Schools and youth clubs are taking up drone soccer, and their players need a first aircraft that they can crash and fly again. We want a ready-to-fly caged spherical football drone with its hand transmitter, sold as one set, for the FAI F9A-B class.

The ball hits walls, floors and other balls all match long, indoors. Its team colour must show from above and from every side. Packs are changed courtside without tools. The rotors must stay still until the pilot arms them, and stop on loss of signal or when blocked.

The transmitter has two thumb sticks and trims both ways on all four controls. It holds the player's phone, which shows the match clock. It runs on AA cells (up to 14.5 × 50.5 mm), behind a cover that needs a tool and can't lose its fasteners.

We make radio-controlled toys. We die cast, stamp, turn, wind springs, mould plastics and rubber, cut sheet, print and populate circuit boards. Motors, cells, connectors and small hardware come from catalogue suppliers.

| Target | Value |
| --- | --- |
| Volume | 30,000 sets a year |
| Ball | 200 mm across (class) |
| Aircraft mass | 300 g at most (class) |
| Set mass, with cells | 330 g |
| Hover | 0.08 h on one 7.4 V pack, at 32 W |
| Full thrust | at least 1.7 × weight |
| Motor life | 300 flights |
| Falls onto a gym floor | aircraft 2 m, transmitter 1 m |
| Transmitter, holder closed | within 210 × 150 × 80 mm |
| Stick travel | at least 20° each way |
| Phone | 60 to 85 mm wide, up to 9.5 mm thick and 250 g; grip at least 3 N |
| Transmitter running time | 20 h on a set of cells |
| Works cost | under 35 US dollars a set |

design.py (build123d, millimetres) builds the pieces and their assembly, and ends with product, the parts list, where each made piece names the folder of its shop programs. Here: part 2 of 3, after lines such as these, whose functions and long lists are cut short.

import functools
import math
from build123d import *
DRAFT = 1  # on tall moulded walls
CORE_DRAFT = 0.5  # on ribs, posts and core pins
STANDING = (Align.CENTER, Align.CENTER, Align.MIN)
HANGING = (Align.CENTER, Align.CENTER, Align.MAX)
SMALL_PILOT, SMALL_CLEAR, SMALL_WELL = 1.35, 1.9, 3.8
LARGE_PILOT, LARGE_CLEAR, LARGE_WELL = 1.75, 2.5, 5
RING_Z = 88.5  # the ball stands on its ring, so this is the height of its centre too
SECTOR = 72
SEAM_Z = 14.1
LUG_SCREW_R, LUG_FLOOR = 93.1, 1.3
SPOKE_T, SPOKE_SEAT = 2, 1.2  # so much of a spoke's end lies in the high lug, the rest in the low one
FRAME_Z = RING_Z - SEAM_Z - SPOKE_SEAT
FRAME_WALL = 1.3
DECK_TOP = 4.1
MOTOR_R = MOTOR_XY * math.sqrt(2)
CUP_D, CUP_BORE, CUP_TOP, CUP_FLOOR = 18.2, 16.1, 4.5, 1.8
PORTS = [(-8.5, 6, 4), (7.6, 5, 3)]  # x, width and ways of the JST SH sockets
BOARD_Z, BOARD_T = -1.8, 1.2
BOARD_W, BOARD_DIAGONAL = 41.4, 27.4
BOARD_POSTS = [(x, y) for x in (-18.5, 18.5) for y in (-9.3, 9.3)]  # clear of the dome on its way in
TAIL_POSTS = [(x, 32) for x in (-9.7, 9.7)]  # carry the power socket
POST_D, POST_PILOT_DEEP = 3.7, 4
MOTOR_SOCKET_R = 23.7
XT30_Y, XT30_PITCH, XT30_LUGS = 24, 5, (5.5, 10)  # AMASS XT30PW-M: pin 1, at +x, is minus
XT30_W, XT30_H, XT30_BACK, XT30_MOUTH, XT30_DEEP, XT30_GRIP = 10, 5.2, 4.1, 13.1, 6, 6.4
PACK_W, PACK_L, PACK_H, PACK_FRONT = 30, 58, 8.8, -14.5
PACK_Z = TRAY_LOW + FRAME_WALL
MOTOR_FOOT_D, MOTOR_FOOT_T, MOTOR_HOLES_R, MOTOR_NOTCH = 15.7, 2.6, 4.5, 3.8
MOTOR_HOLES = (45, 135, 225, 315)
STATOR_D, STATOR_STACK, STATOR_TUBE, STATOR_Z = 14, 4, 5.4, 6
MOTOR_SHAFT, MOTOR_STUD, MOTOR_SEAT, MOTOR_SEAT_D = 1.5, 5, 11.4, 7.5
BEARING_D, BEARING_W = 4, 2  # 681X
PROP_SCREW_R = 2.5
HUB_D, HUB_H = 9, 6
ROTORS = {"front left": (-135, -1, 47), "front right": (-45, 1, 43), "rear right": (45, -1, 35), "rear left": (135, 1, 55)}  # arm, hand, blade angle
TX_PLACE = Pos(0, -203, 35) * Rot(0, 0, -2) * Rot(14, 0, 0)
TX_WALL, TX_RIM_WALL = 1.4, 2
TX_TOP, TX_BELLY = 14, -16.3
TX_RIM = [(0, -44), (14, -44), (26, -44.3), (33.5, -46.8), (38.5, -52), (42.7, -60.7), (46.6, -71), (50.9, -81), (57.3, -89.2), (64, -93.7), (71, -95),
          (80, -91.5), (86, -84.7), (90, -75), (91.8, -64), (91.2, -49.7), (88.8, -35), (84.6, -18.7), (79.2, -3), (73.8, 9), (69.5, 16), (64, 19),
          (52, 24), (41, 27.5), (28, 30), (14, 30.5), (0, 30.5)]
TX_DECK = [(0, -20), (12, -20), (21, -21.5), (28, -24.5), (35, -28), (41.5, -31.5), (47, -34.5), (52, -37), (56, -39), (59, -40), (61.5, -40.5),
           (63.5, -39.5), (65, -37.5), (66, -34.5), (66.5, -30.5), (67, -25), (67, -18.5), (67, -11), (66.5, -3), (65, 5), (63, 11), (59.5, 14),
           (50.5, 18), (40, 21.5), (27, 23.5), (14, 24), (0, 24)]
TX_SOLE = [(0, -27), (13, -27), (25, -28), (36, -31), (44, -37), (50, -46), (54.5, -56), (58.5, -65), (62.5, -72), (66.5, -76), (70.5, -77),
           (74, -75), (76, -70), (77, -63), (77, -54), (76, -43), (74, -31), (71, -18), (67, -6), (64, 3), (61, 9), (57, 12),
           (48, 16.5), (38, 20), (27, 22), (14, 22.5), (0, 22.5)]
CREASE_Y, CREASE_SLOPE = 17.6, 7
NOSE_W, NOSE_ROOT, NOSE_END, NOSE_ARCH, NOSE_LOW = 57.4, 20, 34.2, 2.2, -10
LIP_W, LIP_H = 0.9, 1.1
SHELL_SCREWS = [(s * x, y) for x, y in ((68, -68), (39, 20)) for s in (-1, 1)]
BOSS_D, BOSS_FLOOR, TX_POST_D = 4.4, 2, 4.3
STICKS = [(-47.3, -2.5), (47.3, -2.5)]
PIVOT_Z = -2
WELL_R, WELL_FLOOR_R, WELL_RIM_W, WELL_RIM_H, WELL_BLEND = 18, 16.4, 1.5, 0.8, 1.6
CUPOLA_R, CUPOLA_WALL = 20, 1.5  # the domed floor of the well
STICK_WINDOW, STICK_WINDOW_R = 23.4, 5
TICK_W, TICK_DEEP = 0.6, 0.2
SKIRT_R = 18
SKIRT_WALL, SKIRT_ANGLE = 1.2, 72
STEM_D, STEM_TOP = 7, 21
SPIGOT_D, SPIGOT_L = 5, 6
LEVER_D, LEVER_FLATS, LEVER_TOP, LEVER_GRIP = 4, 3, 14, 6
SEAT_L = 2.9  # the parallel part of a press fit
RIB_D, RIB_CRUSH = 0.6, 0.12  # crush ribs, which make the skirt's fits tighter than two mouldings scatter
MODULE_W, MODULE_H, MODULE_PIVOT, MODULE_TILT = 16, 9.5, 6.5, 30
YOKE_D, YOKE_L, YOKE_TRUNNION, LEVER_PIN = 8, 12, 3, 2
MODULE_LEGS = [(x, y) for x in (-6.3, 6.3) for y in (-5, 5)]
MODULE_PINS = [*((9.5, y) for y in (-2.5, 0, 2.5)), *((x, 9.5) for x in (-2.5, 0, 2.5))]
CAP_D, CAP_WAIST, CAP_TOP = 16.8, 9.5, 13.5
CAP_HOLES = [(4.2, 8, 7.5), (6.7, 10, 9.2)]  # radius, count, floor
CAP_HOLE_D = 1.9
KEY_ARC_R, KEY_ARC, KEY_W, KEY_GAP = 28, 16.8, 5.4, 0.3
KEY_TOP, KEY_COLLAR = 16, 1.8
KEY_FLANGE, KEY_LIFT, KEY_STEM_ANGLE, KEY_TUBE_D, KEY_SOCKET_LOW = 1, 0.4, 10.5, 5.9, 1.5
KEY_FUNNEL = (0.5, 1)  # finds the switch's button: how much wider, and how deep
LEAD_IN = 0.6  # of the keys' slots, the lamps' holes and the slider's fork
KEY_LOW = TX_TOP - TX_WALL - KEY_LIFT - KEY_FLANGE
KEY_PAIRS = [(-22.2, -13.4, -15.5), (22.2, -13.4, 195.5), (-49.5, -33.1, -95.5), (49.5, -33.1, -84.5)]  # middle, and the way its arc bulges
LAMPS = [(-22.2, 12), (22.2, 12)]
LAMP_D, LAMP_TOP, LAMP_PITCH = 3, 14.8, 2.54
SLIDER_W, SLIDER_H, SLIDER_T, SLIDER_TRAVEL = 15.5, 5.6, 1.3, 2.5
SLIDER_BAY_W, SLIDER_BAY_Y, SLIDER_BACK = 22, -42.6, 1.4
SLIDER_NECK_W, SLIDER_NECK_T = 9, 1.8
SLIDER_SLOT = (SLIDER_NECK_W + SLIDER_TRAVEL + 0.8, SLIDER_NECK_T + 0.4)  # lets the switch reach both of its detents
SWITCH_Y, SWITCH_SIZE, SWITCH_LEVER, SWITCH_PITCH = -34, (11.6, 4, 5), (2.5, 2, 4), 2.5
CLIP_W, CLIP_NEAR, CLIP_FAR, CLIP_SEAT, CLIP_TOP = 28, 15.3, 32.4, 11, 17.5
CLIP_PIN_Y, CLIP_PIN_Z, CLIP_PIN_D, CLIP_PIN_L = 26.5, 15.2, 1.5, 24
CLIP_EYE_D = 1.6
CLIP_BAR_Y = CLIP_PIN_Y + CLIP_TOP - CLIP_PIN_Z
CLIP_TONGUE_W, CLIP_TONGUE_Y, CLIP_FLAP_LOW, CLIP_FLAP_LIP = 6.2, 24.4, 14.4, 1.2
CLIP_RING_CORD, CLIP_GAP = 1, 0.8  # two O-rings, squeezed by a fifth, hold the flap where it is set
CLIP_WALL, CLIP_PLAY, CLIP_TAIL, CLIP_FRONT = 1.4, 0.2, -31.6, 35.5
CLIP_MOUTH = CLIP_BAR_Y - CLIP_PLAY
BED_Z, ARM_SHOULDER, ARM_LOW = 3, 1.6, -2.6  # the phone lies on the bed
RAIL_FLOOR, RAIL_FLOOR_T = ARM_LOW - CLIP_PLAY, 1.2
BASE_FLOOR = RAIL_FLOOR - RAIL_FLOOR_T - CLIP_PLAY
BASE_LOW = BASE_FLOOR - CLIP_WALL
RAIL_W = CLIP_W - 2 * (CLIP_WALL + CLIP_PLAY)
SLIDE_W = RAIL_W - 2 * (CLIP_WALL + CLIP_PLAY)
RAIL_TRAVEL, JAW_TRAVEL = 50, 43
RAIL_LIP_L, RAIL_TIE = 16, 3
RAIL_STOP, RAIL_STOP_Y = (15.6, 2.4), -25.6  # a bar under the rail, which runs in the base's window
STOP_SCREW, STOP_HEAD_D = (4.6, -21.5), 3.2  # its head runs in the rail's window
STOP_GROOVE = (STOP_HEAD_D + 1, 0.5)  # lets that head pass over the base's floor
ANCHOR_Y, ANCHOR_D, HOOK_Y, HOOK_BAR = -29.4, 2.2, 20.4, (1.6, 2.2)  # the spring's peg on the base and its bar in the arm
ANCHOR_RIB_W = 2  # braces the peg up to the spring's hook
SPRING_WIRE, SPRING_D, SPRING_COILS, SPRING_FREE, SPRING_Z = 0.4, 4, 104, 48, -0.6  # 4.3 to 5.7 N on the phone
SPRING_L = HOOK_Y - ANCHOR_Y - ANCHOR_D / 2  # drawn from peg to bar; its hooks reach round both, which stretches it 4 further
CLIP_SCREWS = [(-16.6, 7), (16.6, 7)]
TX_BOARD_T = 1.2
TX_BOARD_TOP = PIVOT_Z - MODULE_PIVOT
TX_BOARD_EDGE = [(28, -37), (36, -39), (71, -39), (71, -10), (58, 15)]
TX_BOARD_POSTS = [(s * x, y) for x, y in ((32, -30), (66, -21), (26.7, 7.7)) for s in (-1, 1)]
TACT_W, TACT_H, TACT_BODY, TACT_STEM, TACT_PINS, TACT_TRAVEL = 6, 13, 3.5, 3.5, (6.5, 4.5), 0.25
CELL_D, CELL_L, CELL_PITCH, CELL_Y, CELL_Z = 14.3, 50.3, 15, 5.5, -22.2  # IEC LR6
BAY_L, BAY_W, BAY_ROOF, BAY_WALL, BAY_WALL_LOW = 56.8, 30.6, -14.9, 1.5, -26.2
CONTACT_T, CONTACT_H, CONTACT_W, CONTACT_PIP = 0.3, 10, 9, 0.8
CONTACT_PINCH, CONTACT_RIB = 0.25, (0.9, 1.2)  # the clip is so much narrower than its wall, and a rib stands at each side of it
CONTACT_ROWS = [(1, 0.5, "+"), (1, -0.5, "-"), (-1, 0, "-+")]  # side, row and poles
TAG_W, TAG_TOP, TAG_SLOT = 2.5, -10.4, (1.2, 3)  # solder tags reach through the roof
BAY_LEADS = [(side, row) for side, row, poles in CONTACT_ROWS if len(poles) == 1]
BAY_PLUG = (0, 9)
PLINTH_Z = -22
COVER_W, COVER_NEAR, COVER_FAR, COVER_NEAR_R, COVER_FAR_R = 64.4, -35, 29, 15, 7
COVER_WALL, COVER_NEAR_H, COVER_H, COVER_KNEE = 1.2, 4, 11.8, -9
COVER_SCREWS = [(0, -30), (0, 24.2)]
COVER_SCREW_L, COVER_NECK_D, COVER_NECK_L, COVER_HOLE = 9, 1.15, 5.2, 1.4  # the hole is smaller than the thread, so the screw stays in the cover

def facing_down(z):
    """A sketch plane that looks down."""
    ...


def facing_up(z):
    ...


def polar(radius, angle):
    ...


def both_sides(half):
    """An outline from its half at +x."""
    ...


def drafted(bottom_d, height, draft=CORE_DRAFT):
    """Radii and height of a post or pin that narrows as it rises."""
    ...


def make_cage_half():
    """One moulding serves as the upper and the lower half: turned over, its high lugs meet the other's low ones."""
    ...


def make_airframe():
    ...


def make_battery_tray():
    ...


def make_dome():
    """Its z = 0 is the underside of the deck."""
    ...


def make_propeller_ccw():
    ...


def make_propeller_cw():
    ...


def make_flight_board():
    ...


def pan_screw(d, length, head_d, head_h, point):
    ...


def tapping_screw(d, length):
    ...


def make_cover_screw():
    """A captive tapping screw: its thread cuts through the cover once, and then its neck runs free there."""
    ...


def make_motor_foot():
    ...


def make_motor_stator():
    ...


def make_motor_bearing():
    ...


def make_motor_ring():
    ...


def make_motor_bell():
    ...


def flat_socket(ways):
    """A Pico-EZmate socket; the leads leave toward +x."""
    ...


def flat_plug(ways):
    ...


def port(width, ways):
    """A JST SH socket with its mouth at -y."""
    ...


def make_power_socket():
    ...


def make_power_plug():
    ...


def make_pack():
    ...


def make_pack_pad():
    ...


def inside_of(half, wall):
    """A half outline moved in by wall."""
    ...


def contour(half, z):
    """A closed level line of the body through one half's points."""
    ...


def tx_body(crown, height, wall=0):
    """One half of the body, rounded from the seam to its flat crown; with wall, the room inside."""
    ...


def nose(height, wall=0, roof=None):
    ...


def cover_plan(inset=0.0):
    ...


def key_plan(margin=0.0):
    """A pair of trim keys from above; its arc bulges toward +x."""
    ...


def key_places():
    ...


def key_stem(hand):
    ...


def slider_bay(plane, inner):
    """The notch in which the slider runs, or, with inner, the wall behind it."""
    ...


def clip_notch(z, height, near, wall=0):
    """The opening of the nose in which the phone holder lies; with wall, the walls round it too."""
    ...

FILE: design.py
def make_top_shell():
    ceiling = TX_TOP - TX_WALL
    crease = Plane((0, CREASE_Y, TX_TOP), z_dir=(0, *polar(1, 90 - CREASE_SLOPE)))
    with BuildPart() as room:
        add(tx_body(TX_DECK, TX_TOP, TX_WALL))
        split(bisect_by=crease.offset(-TX_WALL), keep=Keep.BOTTOM)
        add(nose(TX_TOP, TX_WALL, crease))
        extrude(contour(inside_of(TX_RIM, LIP_W), 0), amount=LIP_H + 0.1, dir=(0, 0, 1))  # rebate
        add(slider_bay(facing_up(0), True), mode=Mode.SUBTRACT)
        for z, near in ((CLIP_SEAT - TX_WALL, CLIP_NEAR - CLIP_PLAY), (0, CLIP_MOUTH)):
            add(clip_notch(z, TX_TOP, near, TX_WALL), mode=Mode.SUBTRACT)
        with BuildSketch(facing_up(BED_Z + CLIP_PLAY)):  # ribs that keep the holder's rail down, and a post that shuts in the spring's hook
            with Locations(*[(s * (RAIL_W - CLIP_WALL) / 2, CLIP_TAIL) for s in (-1, 1)]):
                Rectangle(1, CLIP_MOUTH - CLIP_TAIL, align=(Align.CENTER, Align.MIN))
            with Locations((0, ANCHOR_Y)):
                Circle(ANCHOR_D / 2)
        extrude(amount=TX_TOP, taper=-CORE_DRAFT, mode=Mode.SUBTRACT)
        with Locations(*SHELL_SCREWS):
            Cone(BOSS_D / 2, BOSS_D / 2 + 0.3, TX_TOP, align=STANDING, mode=Mode.SUBTRACT)
    with BuildPart() as well:
        floor_z, under_r = PIVOT_Z + math.sqrt(CUPOLA_R ** 2 - WELL_FLOOR_R ** 2), CUPOLA_R - CUPOLA_WALL
        under_z, rim = PIVOT_Z + math.sqrt(under_r ** 2 - (WELL_FLOOR_R - 0.6) ** 2), WELL_R + WELL_RIM_W
        with BuildSketch(Plane.XZ) as section:
            with BuildLine():
                Polyline((WELL_FLOOR_R, floor_z), (WELL_R, TX_TOP + WELL_RIM_H), (rim - 0.3, TX_TOP + WELL_RIM_H))
                SagittaArc((rim - 0.3, TX_TOP + WELL_RIM_H), (rim + WELL_BLEND, TX_TOP - 0.4), -0.2)
                Polyline((rim + WELL_BLEND, TX_TOP - 0.4), (rim + 0.3, ceiling + 0.4), (WELL_FLOOR_R + 1.2, under_z), (WELL_FLOOR_R - 0.6, under_z))
                RadiusArc((WELL_FLOOR_R - 0.6, under_z), (0, PIVOT_Z + under_r), -under_r)
                Line((0, PIVOT_Z + under_r), (0, PIVOT_Z + CUPOLA_R))
                RadiusArc((0, PIVOT_Z + CUPOLA_R), (WELL_FLOOR_R, floor_z), CUPOLA_R)
            make_face()
            fillet(section.vertices().filter_by(lambda v: abs(v.Y - TX_TOP - WELL_RIM_H) < 0.01), 0.5)
        revolve(axis=Axis.Z)
        with BuildSketch(facing_up(floor_z - 1)):
            RectangleRounded(STICK_WINDOW, STICK_WINDOW, STICK_WINDOW_R)
        extrude(amount=CUPOLA_R, mode=Mode.SUBTRACT)
        with BuildPart(mode=Mode.SUBTRACT):  # ticks at the stick's middle
            with Locations((0, 0, PIVOT_Z)):
                with PolarLocations(0, 2, 0, 180):
                    Box(2 * WELL_FLOOR_R - 1.6, TICK_W, CUPOLA_R, align=STANDING)
                Sphere(CUPOLA_R - TICK_DEEP, rotation=(0, 0, 45), mode=Mode.SUBTRACT)
    with BuildPart() as shell:
        add(tx_body(TX_DECK, TX_TOP))
        split(bisect_by=crease, keep=Keep.BOTTOM)
        add(nose(TX_TOP, roof=crease))
        add(room.part, mode=Mode.SUBTRACT)
        with Locations(*STICKS):
            with Locations((0, 0, ceiling - 1.5)):
                Cylinder(WELL_R + 0.3, 3 * TX_WALL, align=STANDING, mode=Mode.SUBTRACT)
            add(well.part)
        with BuildPart(mode=Mode.PRIVATE) as collar:
            with BuildSketch(facing_up(TX_TOP - 1)):
                add(key_plan(KEY_COLLAR + 0.6))
            extrude(amount=1.4, taper=40)
        with Locations(*key_places()):
            add(collar.part)
        with BuildSketch(facing_up(ceiling - 1)):
            with Locations(*key_places()):
                add(key_plan(KEY_GAP))
            with Locations(*LAMPS):
                Circle(LAMP_D / 2 + 0.15)
        extrude(amount=3 * TX_WALL, mode=Mode.SUBTRACT)
        with BuildPart(mode=Mode.PRIVATE) as lead_in:
            with BuildSketch(facing_up(ceiling)):
                add(key_plan(KEY_GAP + LEAD_IN / 2))
            extrude(amount=LEAD_IN, taper=30)
        with Locations(*key_places()):
            add(lead_in.part, mode=Mode.SUBTRACT)
        with Locations((0, 0, ceiling)), Locations(*LAMPS):
            Cone(LAMP_D / 2 + 0.1 + LEAD_IN, LAMP_D / 2 + 0.1, LEAD_IN, align=STANDING, mode=Mode.SUBTRACT)
        with BuildSketch(facing_up(ceiling)):  # level seats for the keys' flanges
            with Locations(*key_places()):
                add(key_plan(KEY_FLANGE + KEY_GAP))
        extrude(amount=-TX_WALL, mode=Mode.SUBTRACT)
        add(clip_notch(0, TX_TOP + 1, CLIP_MOUTH), mode=Mode.SUBTRACT)
        add(clip_notch(CLIP_SEAT, 2 * TX_WALL + 1, CLIP_NEAR - CLIP_PLAY), mode=Mode.SUBTRACT)
        add(clip_notch(0, BED_Z + CLIP_PLAY, CLIP_NEAR), mode=Mode.SUBTRACT)
        with Locations(facing_down(ceiling + 0.5)), Locations(*CLIP_SCREWS):
            Cone(*drafted(TX_POST_D, ceiling + 0.5 - BASE_FLOOR, DRAFT), align=STANDING)
        with Locations((0, 0, BASE_FLOOR)), Locations(*CLIP_SCREWS):
            Cylinder(SMALL_PILOT / 2, 5.5, align=STANDING, mode=Mode.SUBTRACT)
        add(slider_bay(facing_up(0), False), mode=Mode.SUBTRACT)
        with Locations((0, SLIDER_BAY_Y)):
            Box(SLIDER_SLOT[0], 4, SLIDER_SLOT[1], mode=Mode.SUBTRACT)
        with Locations(facing_down(ceiling + 0.5)), Locations(*TX_BOARD_POSTS):
            Cone(*drafted(TX_POST_D, ceiling + 0.5 - TX_BOARD_TOP, DRAFT), align=STANDING)
        with Locations((0, 0, TX_BOARD_TOP)), Locations(*TX_BOARD_POSTS):
            Cylinder(SMALL_PILOT / 2, 5.5, align=STANDING, mode=Mode.SUBTRACT)
        with Locations(*SHELL_SCREWS):
            Cylinder(LARGE_PILOT / 2, 8, align=STANDING, mode=Mode.SUBTRACT)
    return shell.part


def tag_slots():
    return [(side * (BAY_L - 0.2 - TAG_SLOT[0]) / 2, CELL_Y + row * CELL_PITCH) for side, row in BAY_LEADS]


def contact_width(poles):
    return CONTACT_W + CELL_PITCH * (len(poles) - 1)


def make_bottom_shell():
    bay_depth = BAY_ROOF - BAY_WALL_LOW
    with BuildPart() as room:
        add(tx_body(TX_SOLE, TX_BELLY, TX_WALL))
        add(nose(NOSE_LOW, TX_WALL))
        with BuildSketch(facing_down(0)):
            add(cover_plan(COVER_WALL - 0.4))
        extrude(amount=-PLINTH_Z - TX_WALL, taper=DRAFT)
        add(slider_bay(facing_down(0), True), mode=Mode.SUBTRACT)
        with BuildSketch(facing_down(BAY_ROOF + BAY_WALL)):  # roof of the cell bay
            with Locations((0, CELL_Y)):
                Rectangle(BAY_L + 2 * BAY_WALL - 0.4, BAY_W + 2 * BAY_WALL)
        extrude(amount=bay_depth, taper=-CORE_DRAFT, mode=Mode.SUBTRACT)
        with Locations(*SHELL_SCREWS):
            Cone(LARGE_WELL / 2 + 1.7, LARGE_WELL / 2 + 1.4, -TX_BELLY, align=HANGING, mode=Mode.SUBTRACT)
        with Locations((0, 0, PLINTH_Z)), Locations(*COVER_SCREWS):
            Cone(*drafted(TX_POST_D + 0.3, COVER_SCREW_L + 0.5), align=STANDING, mode=Mode.SUBTRACT)
        with BuildSketch(facing_down(0)):  # cheeks of the phone holder's opening
            with Locations(*[(s * (CLIP_W + TX_WALL + 3 * CLIP_PLAY) / 2, CLIP_MOUTH - TX_WALL) for s in (-1, 1)]):
                Rectangle(TX_WALL - 2 * CLIP_PLAY, NOSE_END, align=(Align.CENTER, Align.MIN))
        extrude(amount=-PLINTH_Z, taper=-CORE_DRAFT, mode=Mode.SUBTRACT)
    with BuildPart() as lip:
        extrude(contour(inside_of(TX_RIM, LIP_W + 0.1), 0), amount=LIP_H, dir=(0, 0, 1))
        extrude(contour(inside_of(TX_RIM, TX_RIM_WALL - 0.1), 0), amount=LIP_H, dir=(0, 0, 1), mode=Mode.SUBTRACT)
        Box(NOSE_W + 4, 4 * NOSE_END, 4 * LIP_H, mode=Mode.SUBTRACT)
    with BuildPart() as shell:
        add(tx_body(TX_SOLE, TX_BELLY))
        add(nose(NOSE_LOW))
        with BuildSketch(facing_down(0)):
            add(cover_plan(-0.4))
        extrude(amount=-PLINTH_Z, taper=DRAFT)
        add(room.part, mode=Mode.SUBTRACT)
        add(lip.part)
        add(slider_bay(facing_down(0), False), mode=Mode.SUBTRACT)
        with Locations((0, SLIDER_BAY_Y)):
            Box(SLIDER_SLOT[0], 4, SLIDER_SLOT[1], mode=Mode.SUBTRACT)
        with BuildSketch(facing_down(PLINTH_Z)):  # end walls that the contacts clip on
            with Locations((0, CELL_Y)):
                Rectangle(BAY_L + 2 * BAY_WALL, BAY_W - 2)
        extrude(amount=PLINTH_Z - BAY_WALL_LOW, taper=CORE_DRAFT)
        with BuildSketch(facing_down(BAY_ROOF)):
            with Locations((0, CELL_Y)):
                Rectangle(BAY_L - 0.2, BAY_W)
        extrude(amount=bay_depth + 1, taper=-CORE_DRAFT, mode=Mode.SUBTRACT)
        with BuildSketch(facing_down(BAY_ROOF)):  # ribs that locate the contacts
            with Locations(*[(-side * BAY_L / 2, CELL_Y + row * CELL_PITCH + s * (contact_width(poles) + CONTACT_RIB[1] + 0.3) / 2) for side, row, poles in CONTACT_ROWS for s in (-1, 1)]):
                Rectangle(2 * CONTACT_RIB[0], CONTACT_RIB[1])
        extrude(amount=bay_depth - 1, taper=CORE_DRAFT)
        with Locations((0, 0, BAY_ROOF)), Locations(*tag_slots()):
            Box(*TAG_SLOT, BAY_WALL, align=STANDING, mode=Mode.SUBTRACT)
        with Locations((0, 0, PLINTH_Z)), Locations(*COVER_SCREWS):  # the thread of an undone screw parks below its pilot
            Cone(*drafted(SMALL_CLEAR + 0.1, COVER_NECK_L - COVER_WALL), align=STANDING, mode=Mode.SUBTRACT)
            Cone(*drafted(SMALL_PILOT + 0.1, COVER_SCREW_L - COVER_WALL + 0.6), align=STANDING, mode=Mode.SUBTRACT)
        add(clip_notch(BASE_LOW - 0.1, -BASE_LOW + 1, NOSE_END - 3), mode=Mode.SUBTRACT)
        with Locations(*SHELL_SCREWS):
            Cylinder(LARGE_CLEAR / 2, BOSS_FLOOR, align=HANGING, mode=Mode.SUBTRACT)
            with Locations((0, 0, -BOSS_FLOOR)):
                Cone(LARGE_WELL / 2 + 0.3, LARGE_WELL / 2, -TX_BELLY, align=HANGING, mode=Mode.SUBTRACT)
    return shell.part


def make_cell_cover():
    """Its z = 0 is its rim."""
    ramp = Plane((0, COVER_NEAR, -COVER_NEAR_H), z_dir=(0, COVER_H - COVER_NEAR_H, COVER_KNEE - COVER_NEAR))
    with BuildPart() as room:
        with BuildSketch(facing_down(0)):
            add(cover_plan(COVER_WALL))
        extrude(amount=COVER_H - COVER_WALL, taper=2)
        split(bisect_by=ramp.offset(COVER_WALL))
        with Locations(*COVER_SCREWS):
            Cone(SMALL_WELL / 2 + 1.5, SMALL_WELL / 2 + 1.3, COVER_H, align=HANGING, mode=Mode.SUBTRACT)
        with BuildSketch(facing_down(0)):  # webs from these wells to the wall
            with Locations(*[(x, y + math.copysign(SMALL_WELL, y)) for x, y in COVER_SCREWS]):
                Rectangle(SMALL_WELL + 1.6, SMALL_WELL)
        extrude(amount=COVER_H, taper=-CORE_DRAFT, mode=Mode.SUBTRACT)
        with BuildSketch(facing_down(CELL_Z - CELL_D / 2 - 0.2 - PLINTH_Z)):  # ribs that keep the cells in
            with GridLocations(CELL_L / 2, 1, 2, 1):
                Rectangle(1.2, COVER_W)
        extrude(amount=COVER_H, taper=-CORE_DRAFT, mode=Mode.SUBTRACT)
    with BuildPart() as cover:
        with BuildSketch(facing_down(0)):
            add(cover_plan())
        extrude(amount=COVER_H, taper=2)
        split(bisect_by=ramp)
        fillet([e for e in cover.edges() if max(v.Z for v in e.vertices()) < -1 and math.hypot(e.center().X, e.center().Y - COVER_KNEE) > 1], 1.5)
        add(room.part, mode=Mode.SUBTRACT)
        with Locations(*COVER_SCREWS):
            Cylinder(COVER_HOLE / 2, COVER_WALL, align=HANGING, mode=Mode.SUBTRACT)
            with Locations((0, 0, -COVER_WALL)):
                Cone(SMALL_WELL / 2 + 0.2, SMALL_WELL / 2, COVER_H, align=HANGING, mode=Mode.SUBTRACT)
    return cover.part


def lever_plan():
    with BuildSketch() as plan:
        Circle(LEVER_D / 2)
        Rectangle(LEVER_D, LEVER_FLATS, mode=Mode.INTERSECT)
    return plan.sketch


def crush_rib():
    with BuildPart() as rib:
        Cylinder(RIB_D / 2, SEAT_L - 1, align=STANDING)
        with Locations((0, 0, SEAT_L - 1)):
            Cone(RIB_D / 2, RIB_D / 6, 1, align=STANDING)  # lead-in
    return rib.part


def make_stick_skirt():
    """Its origin is the stick's pivot."""
    rim_z, stem_top, lever_top = polar(SKIRT_R, SKIRT_ANGLE)[0], STEM_TOP - PIVOT_Z, LEVER_TOP - PIVOT_Z
    with BuildPart() as skirt:
        Sphere(SKIRT_R)
        Sphere(SKIRT_R - SKIRT_WALL, mode=Mode.SUBTRACT)
        split(bisect_by=facing_up(rim_z))
        with Locations((0, 0, SKIRT_R - SKIRT_WALL)):
            Cone(*drafted(STEM_D, stem_top - SKIRT_R + SKIRT_WALL, DRAFT), align=STANDING)
        with Locations(facing_down(SKIRT_R - SKIRT_WALL)):  # hub
            Cone(*drafted(STEM_D, SKIRT_R - SKIRT_WALL - lever_top + LEVER_GRIP, DRAFT), align=STANDING)
        fillet(skirt.edges().filter_by(GeomType.CIRCLE).filter_by(lambda e: e.radius < STEM_D and SKIRT_R - 2 * SKIRT_WALL < e.center().Z < SKIRT_R), 0.5)
        chamfer(skirt.edges().sort_by(Axis.Z)[-1], 0.4)  # the groove under the cap
        with Locations((0, 0, stem_top)):
            Cylinder(SPIGOT_D / 2 + 0.02, SEAT_L, align=STANDING)
        extrude(skirt.faces().sort_by(Axis.Z)[-1], amount=SPIGOT_L - SEAT_L, taper=1)
        with Locations((0, 0, stem_top)), PolarLocations((SPIGOT_D - RIB_D) / 2 + RIB_CRUSH, 4):
            add(crush_rib())
        with BuildSketch(facing_down(lever_top)):
            add(lever_plan())
        extrude(amount=SEAT_L, mode=Mode.SUBTRACT)
        with BuildSketch(facing_down(lever_top - SEAT_L)):  # lead-in
            add(lever_plan())
        extrude(amount=LEVER_GRIP - SEAT_L, taper=-2, mode=Mode.SUBTRACT)
        with Locations(facing_down(lever_top)), GridLocations(LEVER_FLATS / 2, LEVER_FLATS + RIB_D - 2 * RIB_CRUSH, 2, 2):
            add(crush_rib())
        with Locations((0, 0, lever_top)):
            Cone(*drafted(2.3, stem_top - lever_top + SEAT_L, DRAFT), align=STANDING, mode=Mode.SUBTRACT)
    return skirt.part


def make_stick_cap():
    radius, neck = CAP_D / 2, STEM_D / 2 + 0.1
    with BuildPart() as cap:
        with BuildSketch(Plane.XZ):
            with BuildLine():
                Polyline((0, CAP_TOP), (0, 0), (neck, 0), (neck + 0.1, 3.5))
                TangentArc((radius, CAP_WAIST), (neck + 0.1, 3.5), tangent=(-0.03, -1))
                TangentArc((radius, CAP_WAIST), (radius - 1.5, CAP_WAIST + 2.2), tangent=(-0.03, 1))
                SagittaArc((radius - 1.5, CAP_WAIST + 2.2), (0, CAP_TOP), -0.45)
            make_face()
        revolve(axis=Axis.Z)
        for ring, count, floor in CAP_HOLES:
            with Locations((0, 0, floor)), PolarLocations(ring, count, 180 / count):
                Cone(CAP_HOLE_D / 2 - 0.1, CAP_HOLE_D / 2, CAP_TOP - floor, align=STANDING, mode=Mode.SUBTRACT)
        for ring, count, z in ((0, 1, CAP_TOP), (2.3, 4, CAP_TOP - 0.2), (6.3, 10, CAP_TOP - 1.5)):  # pips for the thumb
            with Locations((0, 0, z - 0.6)), PolarLocations(ring, count):
                Cone(0.7, 0.3, 1.2, align=STANDING)
        Cylinder(SPIGOT_D / 2, SPIGOT_L + 0.3, align=STANDING, mode=Mode.SUBTRACT)
        Cone(SPIGOT_D / 2 + 0.2, SPIGOT_D / 2, 0.3, align=STANDING, mode=Mode.SUBTRACT)
        Cone(*drafted(2.8, CAP_TOP - 1.8, DRAFT), align=STANDING, mode=Mode.SUBTRACT)  # cored
    return cap.part


def make_trim_key_down():
    """One key of a pair. Its flange, whose underside is z = 0, keeps it in the shell, and it is laid in there before the switches come."""
    stem, tube = key_stem(-1), KEY_LOW - KEY_SOCKET_LOW
    height, half, arc_axis = KEY_TOP - KEY_LOW, KEY_W / 2, Axis((-KEY_ARC_R, 0, 0), (0, 0, -1))
    top = half - height * math.tan(math.radians(DRAFT))
    with BuildSketch(Plane.XZ) as section:
        Polygon(*both_sides([(half + KEY_FLANGE, 0), (half + KEY_FLANGE, KEY_FLANGE), (half, KEY_FLANGE), (top, height)]), align=None)
        fillet(section.vertices().group_by(Axis.Y)[-1], 0.5)
    with BuildPart() as end:
        revolve(section.sketch.face().split(Plane.YZ, Keep.BOTTOM), Axis.Z, 180)
    with BuildPart() as key:
        revolve(section.sketch, arc_axis, KEY_ARC)
        with Locations((-KEY_ARC_R, 0)), PolarLocations(KEY_ARC_R, 1, -KEY_ARC):
            add(end.part)
        split(bisect_by=Plane.XZ.offset(KEY_GAP / 2))
        with Locations((-KEY_ARC_R, 0)), PolarLocations(KEY_ARC_R, 1, -KEY_ARC - 1.4):  # cored
            Cone(*drafted(1.8, KEY_TOP - KEY_LOW - 1.7, DRAFT), align=STANDING, mode=Mode.SUBTRACT)
        with BuildSketch(facing_up(KEY_TOP - KEY_LOW)):
            with Locations((-KEY_ARC_R, 0)), PolarLocations(KEY_ARC_R, 1, 1.5 - KEY_ARC):
                RegularPolygon(1.2, 3, rotation=-90)
        extrude(amount=-0.3, mode=Mode.SUBTRACT)
        with Locations(stem):  # tube down to the switch
            with Locations(facing_down(0)):
                Cone(*drafted(KEY_TUBE_D, tube), align=STANDING)
            with Locations((0, 0, -tube)):
                Cylinder(TACT_STEM / 2 + 0.1, TX_BOARD_TOP + TACT_H - KEY_SOCKET_LOW, align=STANDING, mode=Mode.SUBTRACT)
                Cone(TACT_STEM / 2 + 0.1 + KEY_FUNNEL[0], TACT_STEM / 2 + 0.05, KEY_FUNNEL[1], align=STANDING, mode=Mode.SUBTRACT)
                Cone(*drafted(2.5, KEY_TOP - KEY_SOCKET_LOW - 1.7), align=STANDING, mode=Mode.SUBTRACT)
    return key.part


def make_trim_key_up():
    with BuildPart() as key:
        mirror(make_trim_key_down(), about=Plane.XZ)
    return key.part


def make_power_slider():
    """Its origin is the middle of its back."""
    wall, fork = SLIDER_BACK + 0.4, SWITCH_Y - SLIDER_BAY_Y + 0.15
    with BuildPart() as slider:
        Box(SLIDER_W, SLIDER_T, SLIDER_H, align=(Align.CENTER, Align.MAX, Align.CENTER))
        with BuildSketch():
            with Locations((0, -SLIDER_T)):
                SlotOverall(2.6, 1.8, rotation=90)
        extrude(amount=SLIDER_H / 2, both=True)
        Box(SLIDER_NECK_W, fork + 1.5, SLIDER_NECK_T, align=(Align.CENTER, Align.MIN, Align.CENTER))
        with Locations((0, wall)):
            Box(SLIDER_W, SLIDER_T, SLIDER_H - 1, align=(Align.CENTER, Align.MIN, Align.CENTER))
        with Locations((0, fork + 1)):
            Box(SWITCH_LEVER[0] + 0.2, SWITCH_LEVER[1] + 2.6, SLIDER_H, mode=Mode.SUBTRACT)
        chamfer(slider.edges().filter_by(lambda e: abs(e.center().X) < SWITCH_LEVER[0] and e.center().Y > fork - 2 and e.center().Z < -0.8), LEAD_IN)  # finds the switch's lever
    return slider.part


def make_clip_base():
    """The channel in which the rail runs. Base, rail and arm lie as they do in the transmitter"""
    with BuildPart() as base:
        with BuildSketch(facing_up(BASE_LOW)):
            with Locations((0, CLIP_TAIL)):
                Rectangle(CLIP_W, CLIP_FRONT - CLIP_TAIL, align=(Align.CENTER, Align.MIN))
            with Locations(*CLIP_SCREWS):  # ears
                RectangleRounded(6, 7, 1)
                Circle(SMALL_CLEAR / 2, mode=Mode.SUBTRACT)
            with Locations((0, RAIL_STOP_Y + RAIL_TRAVEL / 2)):  # its ends stop the rail
                Rectangle(RAIL_STOP[0] + 4 * CLIP_PLAY, RAIL_STOP[1] + RAIL_TRAVEL, mode=Mode.SUBTRACT)
        extrude(amount=CLIP_WALL)
        with BuildSketch(facing_up(BASE_FLOOR)):
            with Locations(*[(s * (CLIP_W - CLIP_WALL) / 2, CLIP_TAIL) for s in (-1, 1)]):
                Rectangle(CLIP_WALL, CLIP_MOUTH - CLIP_TAIL, align=(Align.CENTER, Align.MIN))
            with Locations((0, ANCHOR_Y)):
                Circle(ANCHOR_D / 2)
        extrude(amount=BED_Z + CLIP_PLAY - BASE_FLOOR, taper=CORE_DRAFT)
        with BuildSketch(facing_up(BASE_FLOOR)):  # rib behind the peg
            with Locations((0, CLIP_TAIL)):
                Rectangle(ANCHOR_RIB_W, ANCHOR_Y - CLIP_TAIL, align=(Align.CENTER, Align.MIN))
        extrude(amount=SPRING_Z - SPRING_WIRE - BASE_FLOOR, taper=CORE_DRAFT)
        with Locations((STOP_SCREW[0], CLIP_FRONT, BASE_FLOOR)):  # groove for the stop screw's head
            Box(STOP_GROOVE[0], CLIP_FRONT - RAIL_STOP_Y - RAIL_TRAVEL, STOP_GROOVE[1], align=(Align.CENTER, Align.MAX, Align.MAX), mode=Mode.SUBTRACT)
        with Locations((0, TX_POST_D / 2 - 0.2, BASE_FLOOR)), Locations(*[(x - math.copysign(1, x), y) for x, y in CLIP_SCREWS]):  # stops against the shell's posts
            Box(4.4, 1.2, 1.5, align=(Align.CENTER, Align.MIN, Align.MIN))
    return base.part


def rail_windows():
    """The room under the rail's lips, which goes through its floor."""
    with BuildPart() as windows:
        with BuildSketch(facing_down(ARM_SHOULDER + CLIP_PLAY)):
            with Locations((0, (CLIP_TAIL + CLIP_BAR_Y) / 2)), GridLocations(RAIL_W - 3 * CLIP_WALL, RAIL_LIP_L + RAIL_TIE, 2, 3):
                Rectangle(CLIP_WALL + 0.2, RAIL_LIP_L + 0.2)
        extrude(amount=ARM_SHOULDER - BASE_FLOOR, taper=-CORE_DRAFT)
    return windows.part


def make_clip_rail():
    """The middle stage of the phone holder"""
    length, wall_x = CLIP_BAR_Y - CLIP_TAIL, (RAIL_W - CLIP_WALL) / 2
    with BuildPart() as rail:
        with BuildSketch(facing_down(RAIL_FLOOR)):
            with Locations((0, CLIP_TAIL)):
                Rectangle(RAIL_W, length, align=(Align.CENTER, Align.MIN))
                Rectangle(ANCHOR_D + 1, ANCHOR_Y + ANCHOR_D / 2 + 0.3 - CLIP_TAIL, align=(Align.CENTER, Align.MIN), mode=Mode.SUBTRACT)
            with Locations((0, STOP_SCREW[1] + JAW_TRAVEL + STOP_HEAD_D / 2)):  # its front end stops the arm
                Rectangle(2 * STOP_SCREW[0] + STOP_HEAD_D + 1, JAW_TRAVEL + STOP_HEAD_D + 0.4, align=(Align.CENTER, Align.MAX), mode=Mode.SUBTRACT)
        extrude(amount=RAIL_FLOOR_T)
        with BuildSketch(facing_up(RAIL_FLOOR)):
            with Locations(*[(s * wall_x, CLIP_TAIL) for s in (-1, 1)]):
                Rectangle(CLIP_WALL, length, align=(Align.CENTER, Align.MIN))
        extrude(amount=BED_Z - RAIL_FLOOR, taper=CORE_DRAFT)
        with Locations((0, CLIP_TAIL + length / 2, BED_Z)), GridLocations(2 * wall_x - 1.5 * CLIP_WALL, RAIL_LIP_L + RAIL_TIE, 2, 3):  # lips over the arm's shoulders
            Box(1.5 * CLIP_WALL, RAIL_LIP_L, BED_Z - ARM_SHOULDER - CLIP_PLAY, align=HANGING)
        add(rail_windows(), mode=Mode.SUBTRACT)
        with Locations((0, RAIL_STOP_Y, RAIL_FLOOR - RAIL_FLOOR_T)):
            Box(*RAIL_STOP, CLIP_WALL, align=HANGING)
    return rail.part


def jaw_rooms():
    """The hollow of the arm's head, and the room under its tongue."""
    with BuildPart() as rooms:
        with BuildSketch(facing_down(CLIP_TOP - CLIP_WALL)):
            with Locations((0, CLIP_BAR_Y + CLIP_WALL + 0.6)):
                Rectangle(CLIP_W - 2 * CLIP_WALL - 0.8, 4, align=(Align.CENTER, Align.MIN))
        extrude(amount=CLIP_TOP - CLIP_WALL - ARM_LOW, taper=-CORE_DRAFT)
        with BuildSketch(facing_down(2 * CLIP_PIN_Z - CLIP_TOP)):
            with Locations((0, CLIP_TONGUE_Y - 0.3)):
                Rectangle(CLIP_TONGUE_W + 0.6, CLIP_BAR_Y - CLIP_TONGUE_Y + 0.45, align=(Align.CENTER, Align.MIN))
        extrude(amount=2 * CLIP_PIN_Z - CLIP_TOP - ARM_LOW, taper=-DRAFT)
    return rooms.part


def hook_slot():
    """Lets the spring's hook pass over its bar."""
    with BuildPart() as slot:
        with Locations((0, HOOK_Y + HOOK_BAR[0] / 2, SPRING_Z + HOOK_BAR[1] / 2)):
            Box(2, HOOK_BAR[0] + 2.4, BED_Z - SPRING_Z, align=STANDING)
    return slot.part

def make_clip_arm():
    """The last stage of the phone holder. Its head is the far jaw, and the tongue on it carries the flap and reaches over the phone."""
    bed_w, tongue_low = SLIDE_W - 2 * CLIP_WALL, 2 * CLIP_PIN_Z - CLIP_TOP
    with BuildPart() as arm:
        with BuildSketch(facing_down(ARM_SHOULDER)):  # legs
            with Locations(*[(s * (SLIDE_W / 2 - CLIP_WALL), CLIP_TAIL) for s in (-1, 1)]):
                Rectangle(2 * CLIP_WALL, CLIP_BAR_Y + 1 - CLIP_TAIL, align=(Align.CENTER, Align.MIN))
        extrude(amount=ARM_SHOULDER - ARM_LOW, taper=CORE_DRAFT)
        with Locations((0, CLIP_BAR_Y + 1, ARM_SHOULDER)):  # bed
            Box(bed_w, CLIP_BAR_Y + 1 - ANCHOR_Y - ANCHOR_D, BED_Z - ARM_SHOULDER, align=(Align.CENTER, Align.MAX, Align.MIN))
        with Locations((0, HOOK_Y, ARM_SHOULDER)):  # the spring's bar
            Box(bed_w, HOOK_BAR[0], ARM_SHOULDER - SPRING_Z + HOOK_BAR[1] / 2, align=(Align.CENTER, Align.MIN, Align.MAX))
        with BuildSketch(facing_up(ARM_LOW)):  # boss of the stop screw
            with Locations(STOP_SCREW):
                Circle(POST_D / 2)
                Rectangle(bed_w / 2 - STOP_SCREW[0], 2, align=(Align.MIN, Align.CENTER))
        extrude(amount=ARM_SHOULDER - ARM_LOW)
        with Locations((*STOP_SCREW, ARM_LOW)):
            Cylinder(SMALL_PILOT / 2, BED_Z - ARM_LOW, align=STANDING, mode=Mode.SUBTRACT)
        for plane, height in ((facing_up(ARM_SHOULDER), CLIP_TOP - ARM_SHOULDER), (facing_down(ARM_SHOULDER), ARM_SHOULDER - ARM_LOW)):
            with BuildSketch(plane):  # head
                with Locations((0, CLIP_BAR_Y)):
                    Rectangle(CLIP_W, CLIP_FAR - CLIP_BAR_Y + 0.2, align=(Align.CENTER, Align.MIN))
            extrude(amount=height, taper=CORE_DRAFT)
        with BuildSketch(facing_up(tongue_low)):
            with Locations((0, CLIP_TONGUE_Y)):
                Rectangle(CLIP_TONGUE_W, CLIP_BAR_Y + 1 - CLIP_TONGUE_Y, align=(Align.CENTER, Align.MIN))
        extrude(amount=CLIP_TOP - tongue_low, taper=CORE_DRAFT)
        fillet(arm.edges().filter_by(lambda e: e.center().Z > CLIP_TOP - 0.1).sort_by(Axis.Y)[0], CLIP_PIN_Y - CLIP_TONGUE_Y - 0.1)
        add([jaw_rooms(), hook_slot()], mode=Mode.SUBTRACT)
        with Locations((0, CLIP_PIN_Y, CLIP_PIN_Z)):
            Cylinder(CLIP_EYE_D / 2, CLIP_TONGUE_W + 1, rotation=(0, 90, 0), mode=Mode.SUBTRACT)
    return arm.part


def make_clip_spring():
    """An extension spring with a hook at each end"""
    with BuildPart() as spring:
        Cylinder(SPRING_D / 2, SPRING_L, align=STANDING)
        Cylinder(SPRING_D / 2 - SPRING_WIRE, SPRING_L, align=STANDING, mode=Mode.SUBTRACT)
    return spring.part


def make_clip_flap():
    """Its origin is the middle of its pin. Raised, it is the grip by which the holder is pulled out; its square heel stops it when shut."""
    knuckle, near, low = CLIP_TOP - CLIP_PIN_Z + 0.05, CLIP_NEAR + 0.5 - CLIP_PIN_Y, CLIP_FLAP_LOW - CLIP_PIN_Z
    with BuildPart() as flap:
        with BuildSketch(Plane.YZ):
            with BuildLine():
                Polyline((0, low), (near + CLIP_WALL, low), (near + CLIP_WALL, low - CLIP_FLAP_LIP), (near, low - CLIP_FLAP_LIP), (near, low + 1.5))
                TangentArc((0, knuckle), (near, low + 1.5), tangent=(-1, 0))
                Line((0, knuckle), (0, low))
            make_face()
            Circle(knuckle)
            Rectangle(knuckle, knuckle, align=(Align.MIN, Align.MAX))
        extrude(amount=CLIP_W / 2, both=True)
        with BuildSketch():
            with Locations((0, near)):
                RectangleRounded(CLIP_W, CLIP_W, 2.5, align=(Align.CENTER, Align.MIN))
        extrude(amount=2 * knuckle, both=True, mode=Mode.INTERSECT)
        Box(CLIP_TONGUE_W + 2 * CLIP_GAP, 6.6, CLIP_W, mode=Mode.SUBTRACT)
        Cylinder(CLIP_PIN_D / 2 - 0.02, CLIP_W, rotation=(0, 90, 0), mode=Mode.SUBTRACT)
    return flap.part


def trim_switch_places():
    """x, y and angle of the switch under each trim key."""
    return [(*tuple((place * Pos(key_stem(hand))).position)[:2], angle + 90) for hand in (1, -1) for place, (_, _, angle) in zip(key_places(), KEY_PAIRS)]


def tx_lead_holes():
    """x, y and diameter of the holes for the parts that are pieces of their own."""
    pins = [Vector(s * TACT_PINS[0] / 2, t * TACT_PINS[1] / 2) for s in (-1, 1) for t in (-1, 1)]
    return [*((*tuple(Vector(x, y) + pin.rotate(Axis.Z, angle))[:2], 1) for x, y, angle in trim_switch_places() for pin in pins),
            *((x + u, y + v, 1.5) for x, y in STICKS for u, v in MODULE_LEGS), *((x + u, y + v, 1) for x, y in STICKS for u, v in MODULE_PINS),
            *((k * SWITCH_PITCH, SWITCH_Y, 0.9) for k in (-1, 0, 1)), *((x + s * LAMP_PITCH / 2, y, 0.9) for x, y in LAMPS for s in (-1, 1))]


def make_transmitter_board():
    with BuildPart() as board:
        with BuildSketch() as plan:
            Polygon(*both_sides(TX_BOARD_EDGE), align=None)
            fillet(plan.vertices(), 2)
            with Locations(*TX_BOARD_POSTS):
                Circle(SMALL_CLEAR / 2, mode=Mode.SUBTRACT)
            for d in {d for _, _, d in tx_lead_holes()}:
                with Locations(*[(x, y) for x, y, size in tx_lead_holes() if size == d]):
                    Circle(d / 2, mode=Mode.SUBTRACT)
        extrude(amount=TX_BOARD_T)
    return board.part


# ---------------------------------------------------------------- bought parts of the transmitter

def make_stick_module():
    """Its z = 0 is the board's top."""
    with BuildPart() as module:
        Box(MODULE_W, MODULE_W, MODULE_H, align=STANDING)
        with PolarLocations(MODULE_W / 2 + 1.5, 2, 0, 180):
            Box(3, 9.5, MODULE_H, align=STANDING)  # potentiometers
        with Locations(*MODULE_LEGS, *MODULE_PINS):
            Cylinder(0.35, 3, align=HANGING)
        with Locations(Pos(0, 0, MODULE_PIVOT) * Rot(0, 90, 0)):
            Cylinder(YOKE_D / 2 + 0.05, YOKE_L + 0.1, mode=Mode.SUBTRACT)
            Cylinder(YOKE_TRUNNION / 2 + 0.03, MODULE_W - 1, mode=Mode.SUBTRACT)
        with BuildSketch(facing_up(MODULE_PIVOT)):
            gate = LEVER_D / math.cos(math.radians(MODULE_TILT))
            Rectangle(gate, gate)
        extrude(amount=MODULE_H, taper=-MODULE_TILT, mode=Mode.SUBTRACT)
    return module.part


def make_stick_yoke():
    with BuildPart() as yoke:
        Cylinder(YOKE_D / 2, YOKE_L, rotation=(0, 90, 0))
        Cylinder(YOKE_TRUNNION / 2, MODULE_W - 1.2, rotation=(0, 90, 0))
        Box(YOKE_L - 2.4, LEVER_D + 0.1, YOKE_D, mode=Mode.SUBTRACT)
        Cylinder(LEVER_PIN / 2 + 0.03, YOKE_D, rotation=(90, 0, 0), mode=Mode.SUBTRACT)
    return yoke.part


def make_stick_lever():
    with BuildPart() as lever:
        Cylinder(LEVER_PIN / 2, YOKE_D - 1, rotation=(90, 0, 0))
        with Locations((0, 0, -LEVER_PIN)):
            Cylinder(LEVER_D / 2, 9, align=STANDING)
        extrude(lever_plan(), amount=LEVER_TOP - PIVOT_Z)
        chamfer(lever.edges().group_by(Axis.Z)[-1], 0.3)
    return lever.part


def make_tact_body():
    with BuildPart() as body:
        Box(TACT_W, TACT_W, TACT_BODY, align=STANDING)
        with Locations((0, 0, TACT_BODY - 0.8 - TACT_TRAVEL)):
            Cylinder(TACT_STEM / 2 + 0.05, TACT_BODY, align=STANDING, mode=Mode.SUBTRACT)
        with Locations((0, 0, 1.3)), GridLocations(*TACT_PINS, 2, 2):
            Box(0.6, 0.7, 4.5, align=HANGING)
    return body.part


def make_tact_button():
    with BuildPart() as button:
        with Locations((0, 0, TACT_H)):
            Cylinder(TACT_STEM / 2, TACT_H - TACT_BODY + 0.8, align=HANGING)
        chamfer(button.edges().sort_by(Axis.Z)[-1], 0.15)
    return button.part


def make_switch_body():
    with BuildPart() as body:
        Box(*SWITCH_SIZE, align=STANDING)
        with Locations((0, 0, SWITCH_SIZE[2])):
            Box(SWITCH_LEVER[0] + SLIDER_TRAVEL + 0.1, SWITCH_LEVER[1] + 0.2, 2, mode=Mode.SUBTRACT)
        with Locations((0, 0, SWITCH_SIZE[2] - 1.5)):
            Box(SWITCH_SIZE[0] - 2, SWITCH_SIZE[1] - 0.9, 2.1, mode=Mode.SUBTRACT)
        with GridLocations(SWITCH_PITCH, 1, 3, 1):
            Box(0.6, 0.4, 3.2, align=HANGING)
    return body.part


def make_switch_lever():
    with BuildPart() as lever:
        with Locations((0, 0, SWITCH_SIZE[2] - 0.95)):
            Box(*SWITCH_LEVER[:2], SWITCH_LEVER[2] + 0.95, align=STANDING)
        with Locations((0, 0, SWITCH_SIZE[2] - 1.5)):
            Box(SWITCH_SIZE[0] - 2.1 - SLIDER_TRAVEL, SWITCH_SIZE[1] - 1, 2)  # carriage
    return lever.part


def make_lamp():
    height = LAMP_TOP - TX_BOARD_TOP
    with BuildPart() as lamp:
        Cylinder(2, height - 4.3, align=STANDING)  # spacer
        Cylinder(LAMP_D / 2, height, align=STANDING)
        fillet(lamp.edges().sort_by(Axis.Z)[-1], LAMP_D / 2 - 0.1)
        with GridLocations(LAMP_PITCH, 1, 2, 1):
            Box(0.5, 0.5, 3, align=HANGING)
    return lamp.part


def make_cell():
    with BuildPart() as cell:
        Cylinder(CELL_D / 2, CELL_L - 1.2, align=STANDING)
        chamfer(cell.edges().filter_by(GeomType.CIRCLE), 0.4)
        Cylinder(2.55, CELL_L, align=STANDING)
    return cell.part


def cell_contact(poles):
    """A contact that clips over the bay's end wall, whose face is x = 0; poles are "+" or "-" along y, and z = 0 is the cells' axis. A single one has a solder tag."""
    low, face, back = BAY_WALL_LOW - CELL_Z, -0.1 - CONTACT_T, BAY_WALL + 0.05
    spring = BAY_L - CELL_L - CONTACT_PIP + 2 * face
    jaw = [(back, low), (back - 0.2 - CONTACT_PINCH, low + 2.4), (back + 0.1, low + 3.2)]  # drawn unsprung, with a flared tip
    with BuildPart() as contact:
        with BuildSketch(Plane.XZ):
            Polygon((face, low + CONTACT_H), (face, low - CONTACT_T), (back + CONTACT_T, low - CONTACT_T), *((x + CONTACT_T, z) for x, z in jaw[1:]), *reversed(jaw),
                    (face + CONTACT_T, low), (face + CONTACT_T, low + CONTACT_H), align=None)
        extrude(amount=contact_width(poles) / 2, both=True)
        if len(poles) == 1:
            with BuildSketch(Plane.YZ.offset(face)):
                with Locations((0, TAG_TOP - CELL_Z - TAG_W / 2)):
                    Rectangle(TAG_W, TAG_TOP - CELL_Z - TAG_W / 2, align=(Align.CENTER, Align.MAX))
                    Circle(TAG_W / 2)
                    Circle(0.55, mode=Mode.SUBTRACT)
            extrude(amount=CONTACT_T)
        for k, pole in enumerate(poles):
            with Locations(Plane((face, CELL_PITCH * (k - (len(poles) - 1) / 2), 0), z_dir=(-1, 0, 0))):
                if pole == "+":
                    Cone(2.4, 1.8, CONTACT_PIP, align=STANDING)
                else:  # the coil spring, 9 long when free, is a cone of about its fitted length
                    Cone(3.6, 2.2, spring + 0.3, align=STANDING)
                    Cone(3.1, 1.7, spring + 0.3, align=STANDING, mode=Mode.SUBTRACT)
    return contact.part


def make_friction_ring():
    with BuildPart() as ring:
        Torus((CLIP_PIN_D + CLIP_RING_CORD) / 2, CLIP_RING_CORD / 2)
    return ring.part


def make_clip_pin():
    with BuildPart() as pin:
        Cylinder(CLIP_PIN_D / 2, CLIP_PIN_L, align=STANDING)
        chamfer(pin.edges().filter_by(GeomType.CIRCLE), 0.15)
    return pin.part


# ---------------------------------------------------------------- places

BALL = Pos(0, 0, RING_Z)
AIR = Pos(0, 0, FRAME_Z)
FLIP = Rot(180, 0, 0)
ARMS = [AIR * Rot(0, 0, arm) for arm, _, _ in ROTORS.values()]
MOTORS = [arm * Pos(MOTOR_R, 0, CUP_FLOOR) for arm in ARMS]
BELLS = [Pos(motor.position) * Rot(0, 0, angle) for motor, (_, _, angle) in zip(MOTORS, ROTORS.values())]
HANDS = [hand for _, hand, _ in ROTORS.values()]
MOTOR_SOCKETS = [arm * Pos(MOTOR_SOCKET_R, 0, BOARD_Z) * FLIP for arm in ARMS]
POWER = AIR * Pos(0, XT30_Y, BOARD_Z + BOARD_T)
TX_BOARD = TX_PLACE * Pos(0, 0, TX_BOARD_TOP)
PIVOTS = [TX_PLACE * Pos(x, y, PIVOT_Z) for x, y in STICKS]
TACTS = [TX_BOARD * Pos(x, y) * Rot(0, 0, angle) for x, y, angle in trim_switch_places()]
CLIP = TX_PLACE * Pos(0, CLIP_PIN_Y, CLIP_PIN_Z)
CELL_SOCKET = TX_BOARD * Pos(*BAY_PLUG, -TX_BOARD_T) * Rot(0, 0, -90) * FLIP


def placed_contact(side, row, poles):
    return TX_PLACE * Pos(side * BAY_L / 2, CELL_Y + row * CELL_PITCH, CELL_Z) * Rot(0, 0, 90 - 90 * side) * cell_contact(poles)


def at(place, *point):
    return list((place * Pos(*point)).position) if point else list(place.position)


def way(place, *direction):
    return list((place * Pos(*direction)).position - place.position)


def copies(name, count):
    return [f"{name}-{k + 1}" for k in range(count)]


def cable(d, colour, place, *points):
    return {"d": d, "finish": f"{colour} rubber", "through": [["frame", at(place, *point), way(place, *direction)] for point, direction in points]}


if __name__ == "__main__":
    foot, stator, bearing, ring, bell = make_motor_foot(), make_motor_stator(), make_motor_bearing(), make_motor_ring(), make_motor_bell()
    ccw, cw, motor_socket, motor_plug = make_propeller_ccw(), make_propeller_cw(), flat_socket(3), flat_plug(3)
    motor_screw, prop_screw = pan_screw(2, 4, 4, 1.6, 0.25), pan_screw(2, 8, 4, 1.6, 0.25)
    stub_screw, short_screw, shell_screw, cover_screw = tapping_screw(1.7, 5), tapping_screw(1.7, 6), tapping_screw(2.2, 8), make_cover_screw()
    module, yoke, lever, skirt, cap = make_stick_module(), make_stick_yoke(), make_stick_lever(), make_stick_skirt(), make_stick_cap()
    tact, button, key_up, key_down = make_tact_body(), make_tact_button(), make_trim_key_up(), make_trim_key_down()
    lamp, cell, friction_ring = make_lamp(), make_cell(), make_friction_ring()
    cell_start = BAY_L / 2 - 0.1 - CONTACT_T - CONTACT_PIP - CELL_L
    assembly = Compound(children=[
        BALL * FLIP * make_cage_half(),  # Lower cage-1
        BALL * make_cage_half(),  # Upper cage-1
        *[half * Rot(0, 0, (k + 0.5) * SECTOR) * Pos(0, -LUG_SCREW_R, SEAM_Z + SPOKE_SEAT + LUG_FLOOR) * short_screw for half in (BALL * FLIP, BALL) for k in range(5)],  # Cage screw
        AIR * make_airframe(),  # Airframe-1
        AIR * Pos(0, 0, DECK_TOP - FRAME_WALL) * make_dome(),  # Dome-1
        AIR * make_battery_tray(),  # Battery tray-1
        *[AIR * Pos(x, y, BOARD_Z - FRAME_WALL) * FLIP * short_screw for x, y in BOARD_POSTS],  # Tray screw
        AIR * Pos(0, 0, BOARD_Z) * make_flight_board(),  # Flight board-1
        *[AIR * Pos(x, y, BOARD_Z) * FLIP * stub_screw for x, y in TAIL_POSTS],  # Tail screw
        *[place * motor_socket for place in MOTOR_SOCKETS],  # Motor socket
        *[place * motor_plug for place in MOTOR_SOCKETS],  # Motor plug
        AIR * Pos(PORTS[0][0], -BOARD_W / 2, BOARD_Z) * Rot(0, 180, 0) * port(*PORTS[0][1:]),  # Service socket-1
        AIR * Pos(PORTS[1][0], -BOARD_W / 2, BOARD_Z) * Rot(0, 180, 0) * port(*PORTS[1][1:]),  # Lamp socket-1
        POWER * make_power_socket(),  # Power socket-1
        POWER * make_power_plug(),  # Power plug-1
        AIR * Pos(0, 0, BOARD_Z) * make_pack_pad(),  # Pack pad-1
        AIR * Pos(0, PACK_FRONT, PACK_Z) * make_pack(),  # Battery pack-1
        *[place * foot for place in MOTORS],  # Motor foot
        *[place * stator for place in MOTORS],  # Motor stator
        *[place * Pos(0, 0, z) * bearing for place in MOTORS for z in (0.4, STATOR_Z + STATOR_STACK / 2 + 0.2 - BEARING_W)],  # Motor bearing
        *[place * bell for place in BELLS],  # Motor bell
        *[place * ring for place in BELLS],  # Magnet ring
        *[place * Pos(*polar(MOTOR_HOLES_R, angle), -CUP_FLOOR) * FLIP * motor_screw for place in MOTORS for angle in MOTOR_HOLES],  # Motor screw
        *[place * Pos(0, 0, MOTOR_SEAT) * cw for place, hand in zip(BELLS, HANDS) if hand < 0],  # Propeller CW
        *[place * Pos(0, 0, MOTOR_SEAT) * ccw for place, hand in zip(BELLS, HANDS) if hand > 0],  # Propeller CCW
        *[place * Pos(s * PROP_SCREW_R, 0, MOTOR_SEAT + HUB_H) * prop_screw for place in BELLS for s in (-1, 1)],  # Propeller screw
        TX_PLACE * make_bottom_shell(),  # Bottom shell-1
        TX_PLACE * make_top_shell(),  # Top shell-1
        *[TX_PLACE * Pos(x, y, -BOSS_FLOOR) * FLIP * shell_screw for x, y in SHELL_SCREWS],  # Shell screw
        TX_BOARD * Pos(0, 0, -TX_BOARD_T) * make_transmitter_board(),  # Transmitter board-1
        *[TX_BOARD * Pos(x, y, -TX_BOARD_T) * FLIP * short_screw for x, y in TX_BOARD_POSTS],  # Board screw
        *[TX_BOARD * Pos(x, y) * module for x, y in STICKS],  # Stick module
        *[place * yoke for place in PIVOTS],  # Stick yoke
        *[place * lever for place in PIVOTS],  # Stick lever
        *[place * skirt for place in PIVOTS],  # Stick skirt
        *[place * Pos(0, 0, STEM_TOP - PIVOT_Z) * cap for place in PIVOTS],  # Stick cap
        *[place * tact for place in TACTS],  # Trim switch
        *[place * button for place in TACTS],  # Trim switch button
        *[TX_PLACE * place * Pos(0, 0, KEY_LOW) * key_up for place in key_places()],  # Trim key up
        *[TX_PLACE * place * Pos(0, 0, KEY_LOW) * key_down for place in key_places()],  # Trim key down
        TX_BOARD * Pos(0, SWITCH_Y) * make_switch_body(),  # Power switch-1
        TX_BOARD * Pos(-SLIDER_TRAVEL / 2, SWITCH_Y) * make_switch_lever(),  # Power switch lever-1
        TX_PLACE * Pos(-SLIDER_TRAVEL / 2, SLIDER_BAY_Y - 0.15) * make_power_slider(),  # Power slider-1
        CELL_SOCKET * flat_socket(2),  # Cell socket-1
        CELL_SOCKET * flat_plug(2),  # Cell plug-1
        TX_BOARD * Pos(LAMPS[0]) * lamp,  # Link lamp-1
        TX_BOARD * Pos(LAMPS[1]) * lamp,  # Power lamp-1
        TX_PLACE * make_clip_base(),  # Clip base-1
        TX_PLACE * make_clip_rail(),  # Clip rail-1
        TX_PLACE * make_clip_arm(),  # Clip arm-1
        TX_PLACE * Pos(*STOP_SCREW, ARM_LOW) * FLIP * stub_screw,  # Stop screw-1
        TX_PLACE * Pos(0, HOOK_Y, SPRING_Z) * Rot(90, 0, 0) * make_clip_spring(),  # Clip spring-1
        CLIP * make_clip_flap(),  # Clip flap-1
        CLIP * Rot(0, 90, 0) * Pos(0, 0, -CLIP_PIN_L / 2) * make_clip_pin(),  # Clip pin-1
        *[CLIP * Rot(0, 90, 0) * Pos(0, 0, s * (CLIP_TONGUE_W + CLIP_GAP) / 2) * friction_ring for s in (-1, 1)],  # Friction ring
        *[TX_PLACE * Pos(x, y, BASE_LOW) * FLIP * short_screw for x, y in CLIP_SCREWS],  # Clip screw
        placed_contact(*CONTACT_ROWS[0]),  # Plus contact-1
        placed_contact(*CONTACT_ROWS[1]),  # Minus contact-1
        placed_contact(*CONTACT_ROWS[2]),  # Left bridge contact-1
        *[TX_PLACE * Pos(s * cell_start, CELL_Y + row * CELL_PITCH, CELL_Z) * Rot(0, s * 90, 0) * cell for row, s in ((-0.5, -1), (0.5, 1))],  # Cell
        TX_PLACE * Pos(0, 0, PLINTH_Z) * make_cell_cover(),  # Cell cover-1
        *[TX_PLACE * Pos(x, y, PLINTH_Z - COVER_WALL) * FLIP * cover_screw for x, y in COVER_SCREWS],  # Cover screw
    ])

    MOTOR = "brushless outrunner motor 1404, 2750 KV, 7.4 V, shaft 1.5, foot with four M2 on a 9 circle, with leads"
    STICK = "two-axis stick module 16 mm, 2 x 10 k, 30 degrees each way, self-centring"
    TACT = "tactile switch 6 x 6 x 13, through-hole, 1.6 N"
    SWITCH = "slide switch SS-12 1P2T, 11.6 x 4 x 5, stroke 2.5, 0.2 A"
    BLACK, PALE, DARK = "#1e1e20 plastic", "#d6d6d0 plastic", "#2b2b2e plastic"
    PROPELLERS = ["Propeller CW-1", "Propeller CCW-1", "Propeller CW-2", "Propeller CCW-2"]
    KEYS = copies("Trim key up", 4) + copies("Trim key down", 4)
    GIMBALS = [("throttle stick", "yaw stick"), ("pitch stick", "roll stick")]
    UP, DOWN, TX_UP, TX_DOWN = [0, 0, 1], [0, 0, -1], way(TX_PLACE, 0, 0, 1), way(TX_PLACE, 0, 0, -1)
    TX_AHEAD = way(TX_PLACE, 0, 1, 0)
    LEAD_Z, PLUG_Z, PACK_MID = BOARD_Z - 1.05, BOARD_Z + BOARD_T + XT30_H / 2, PACK_Z + PACK_H / 2
    PLUG_END = XT30_Y + XT30_MOUTH + XT30_GRIP
    LOOP_Y = PLUG_END + PLUG_Z - PACK_MID + 1
    UNDER_BOARD = BAY_ROOF + BAY_WALL + 1

    def moulded(folder, material, finish):
        return {"folder": folder, "material": material, "finish": finish}

    def bought(name, material, finish, grams, **more):
        return {"bought": name, "material": material, "finish": finish, "grams": grams, **more}

    def tapped(d, pitch, places, z0, z1):
        return [{"male": False, "d": d, "pitch": pitch, "from": [x, y, z0], "to": [x, y, z1]} for x, y in places]

    def put(names, direction, travel):
        return {"put": [names] if isinstance(names, str) else names, "from": direction, "travel": travel}

    def spin(turns, seconds, **more):
        return {"move": {**{name: hand * 360 * turns for name, hand in zip(ROTORS, HANDS)}, **more}, "seconds": seconds, "steady": True}

    product = {
        "name": "Caged football drone with transmitter",
        "yearly": 30000,
        "pieces": {
            "Lower cage": moulded("cage_half", "PA6", BLACK),
            "Upper cage": moulded("cage_half", "PA6", BLACK),
            "Airframe": moulded("airframe", "PA6", DARK),
            "Battery tray": moulded("battery_tray", "PA6", DARK),
            "Dome": moulded("dome", "PC", "#dcdcec plastic"),
            "Propeller CW": moulded("propeller_cw", "PA6", "#756e66 plastic"),
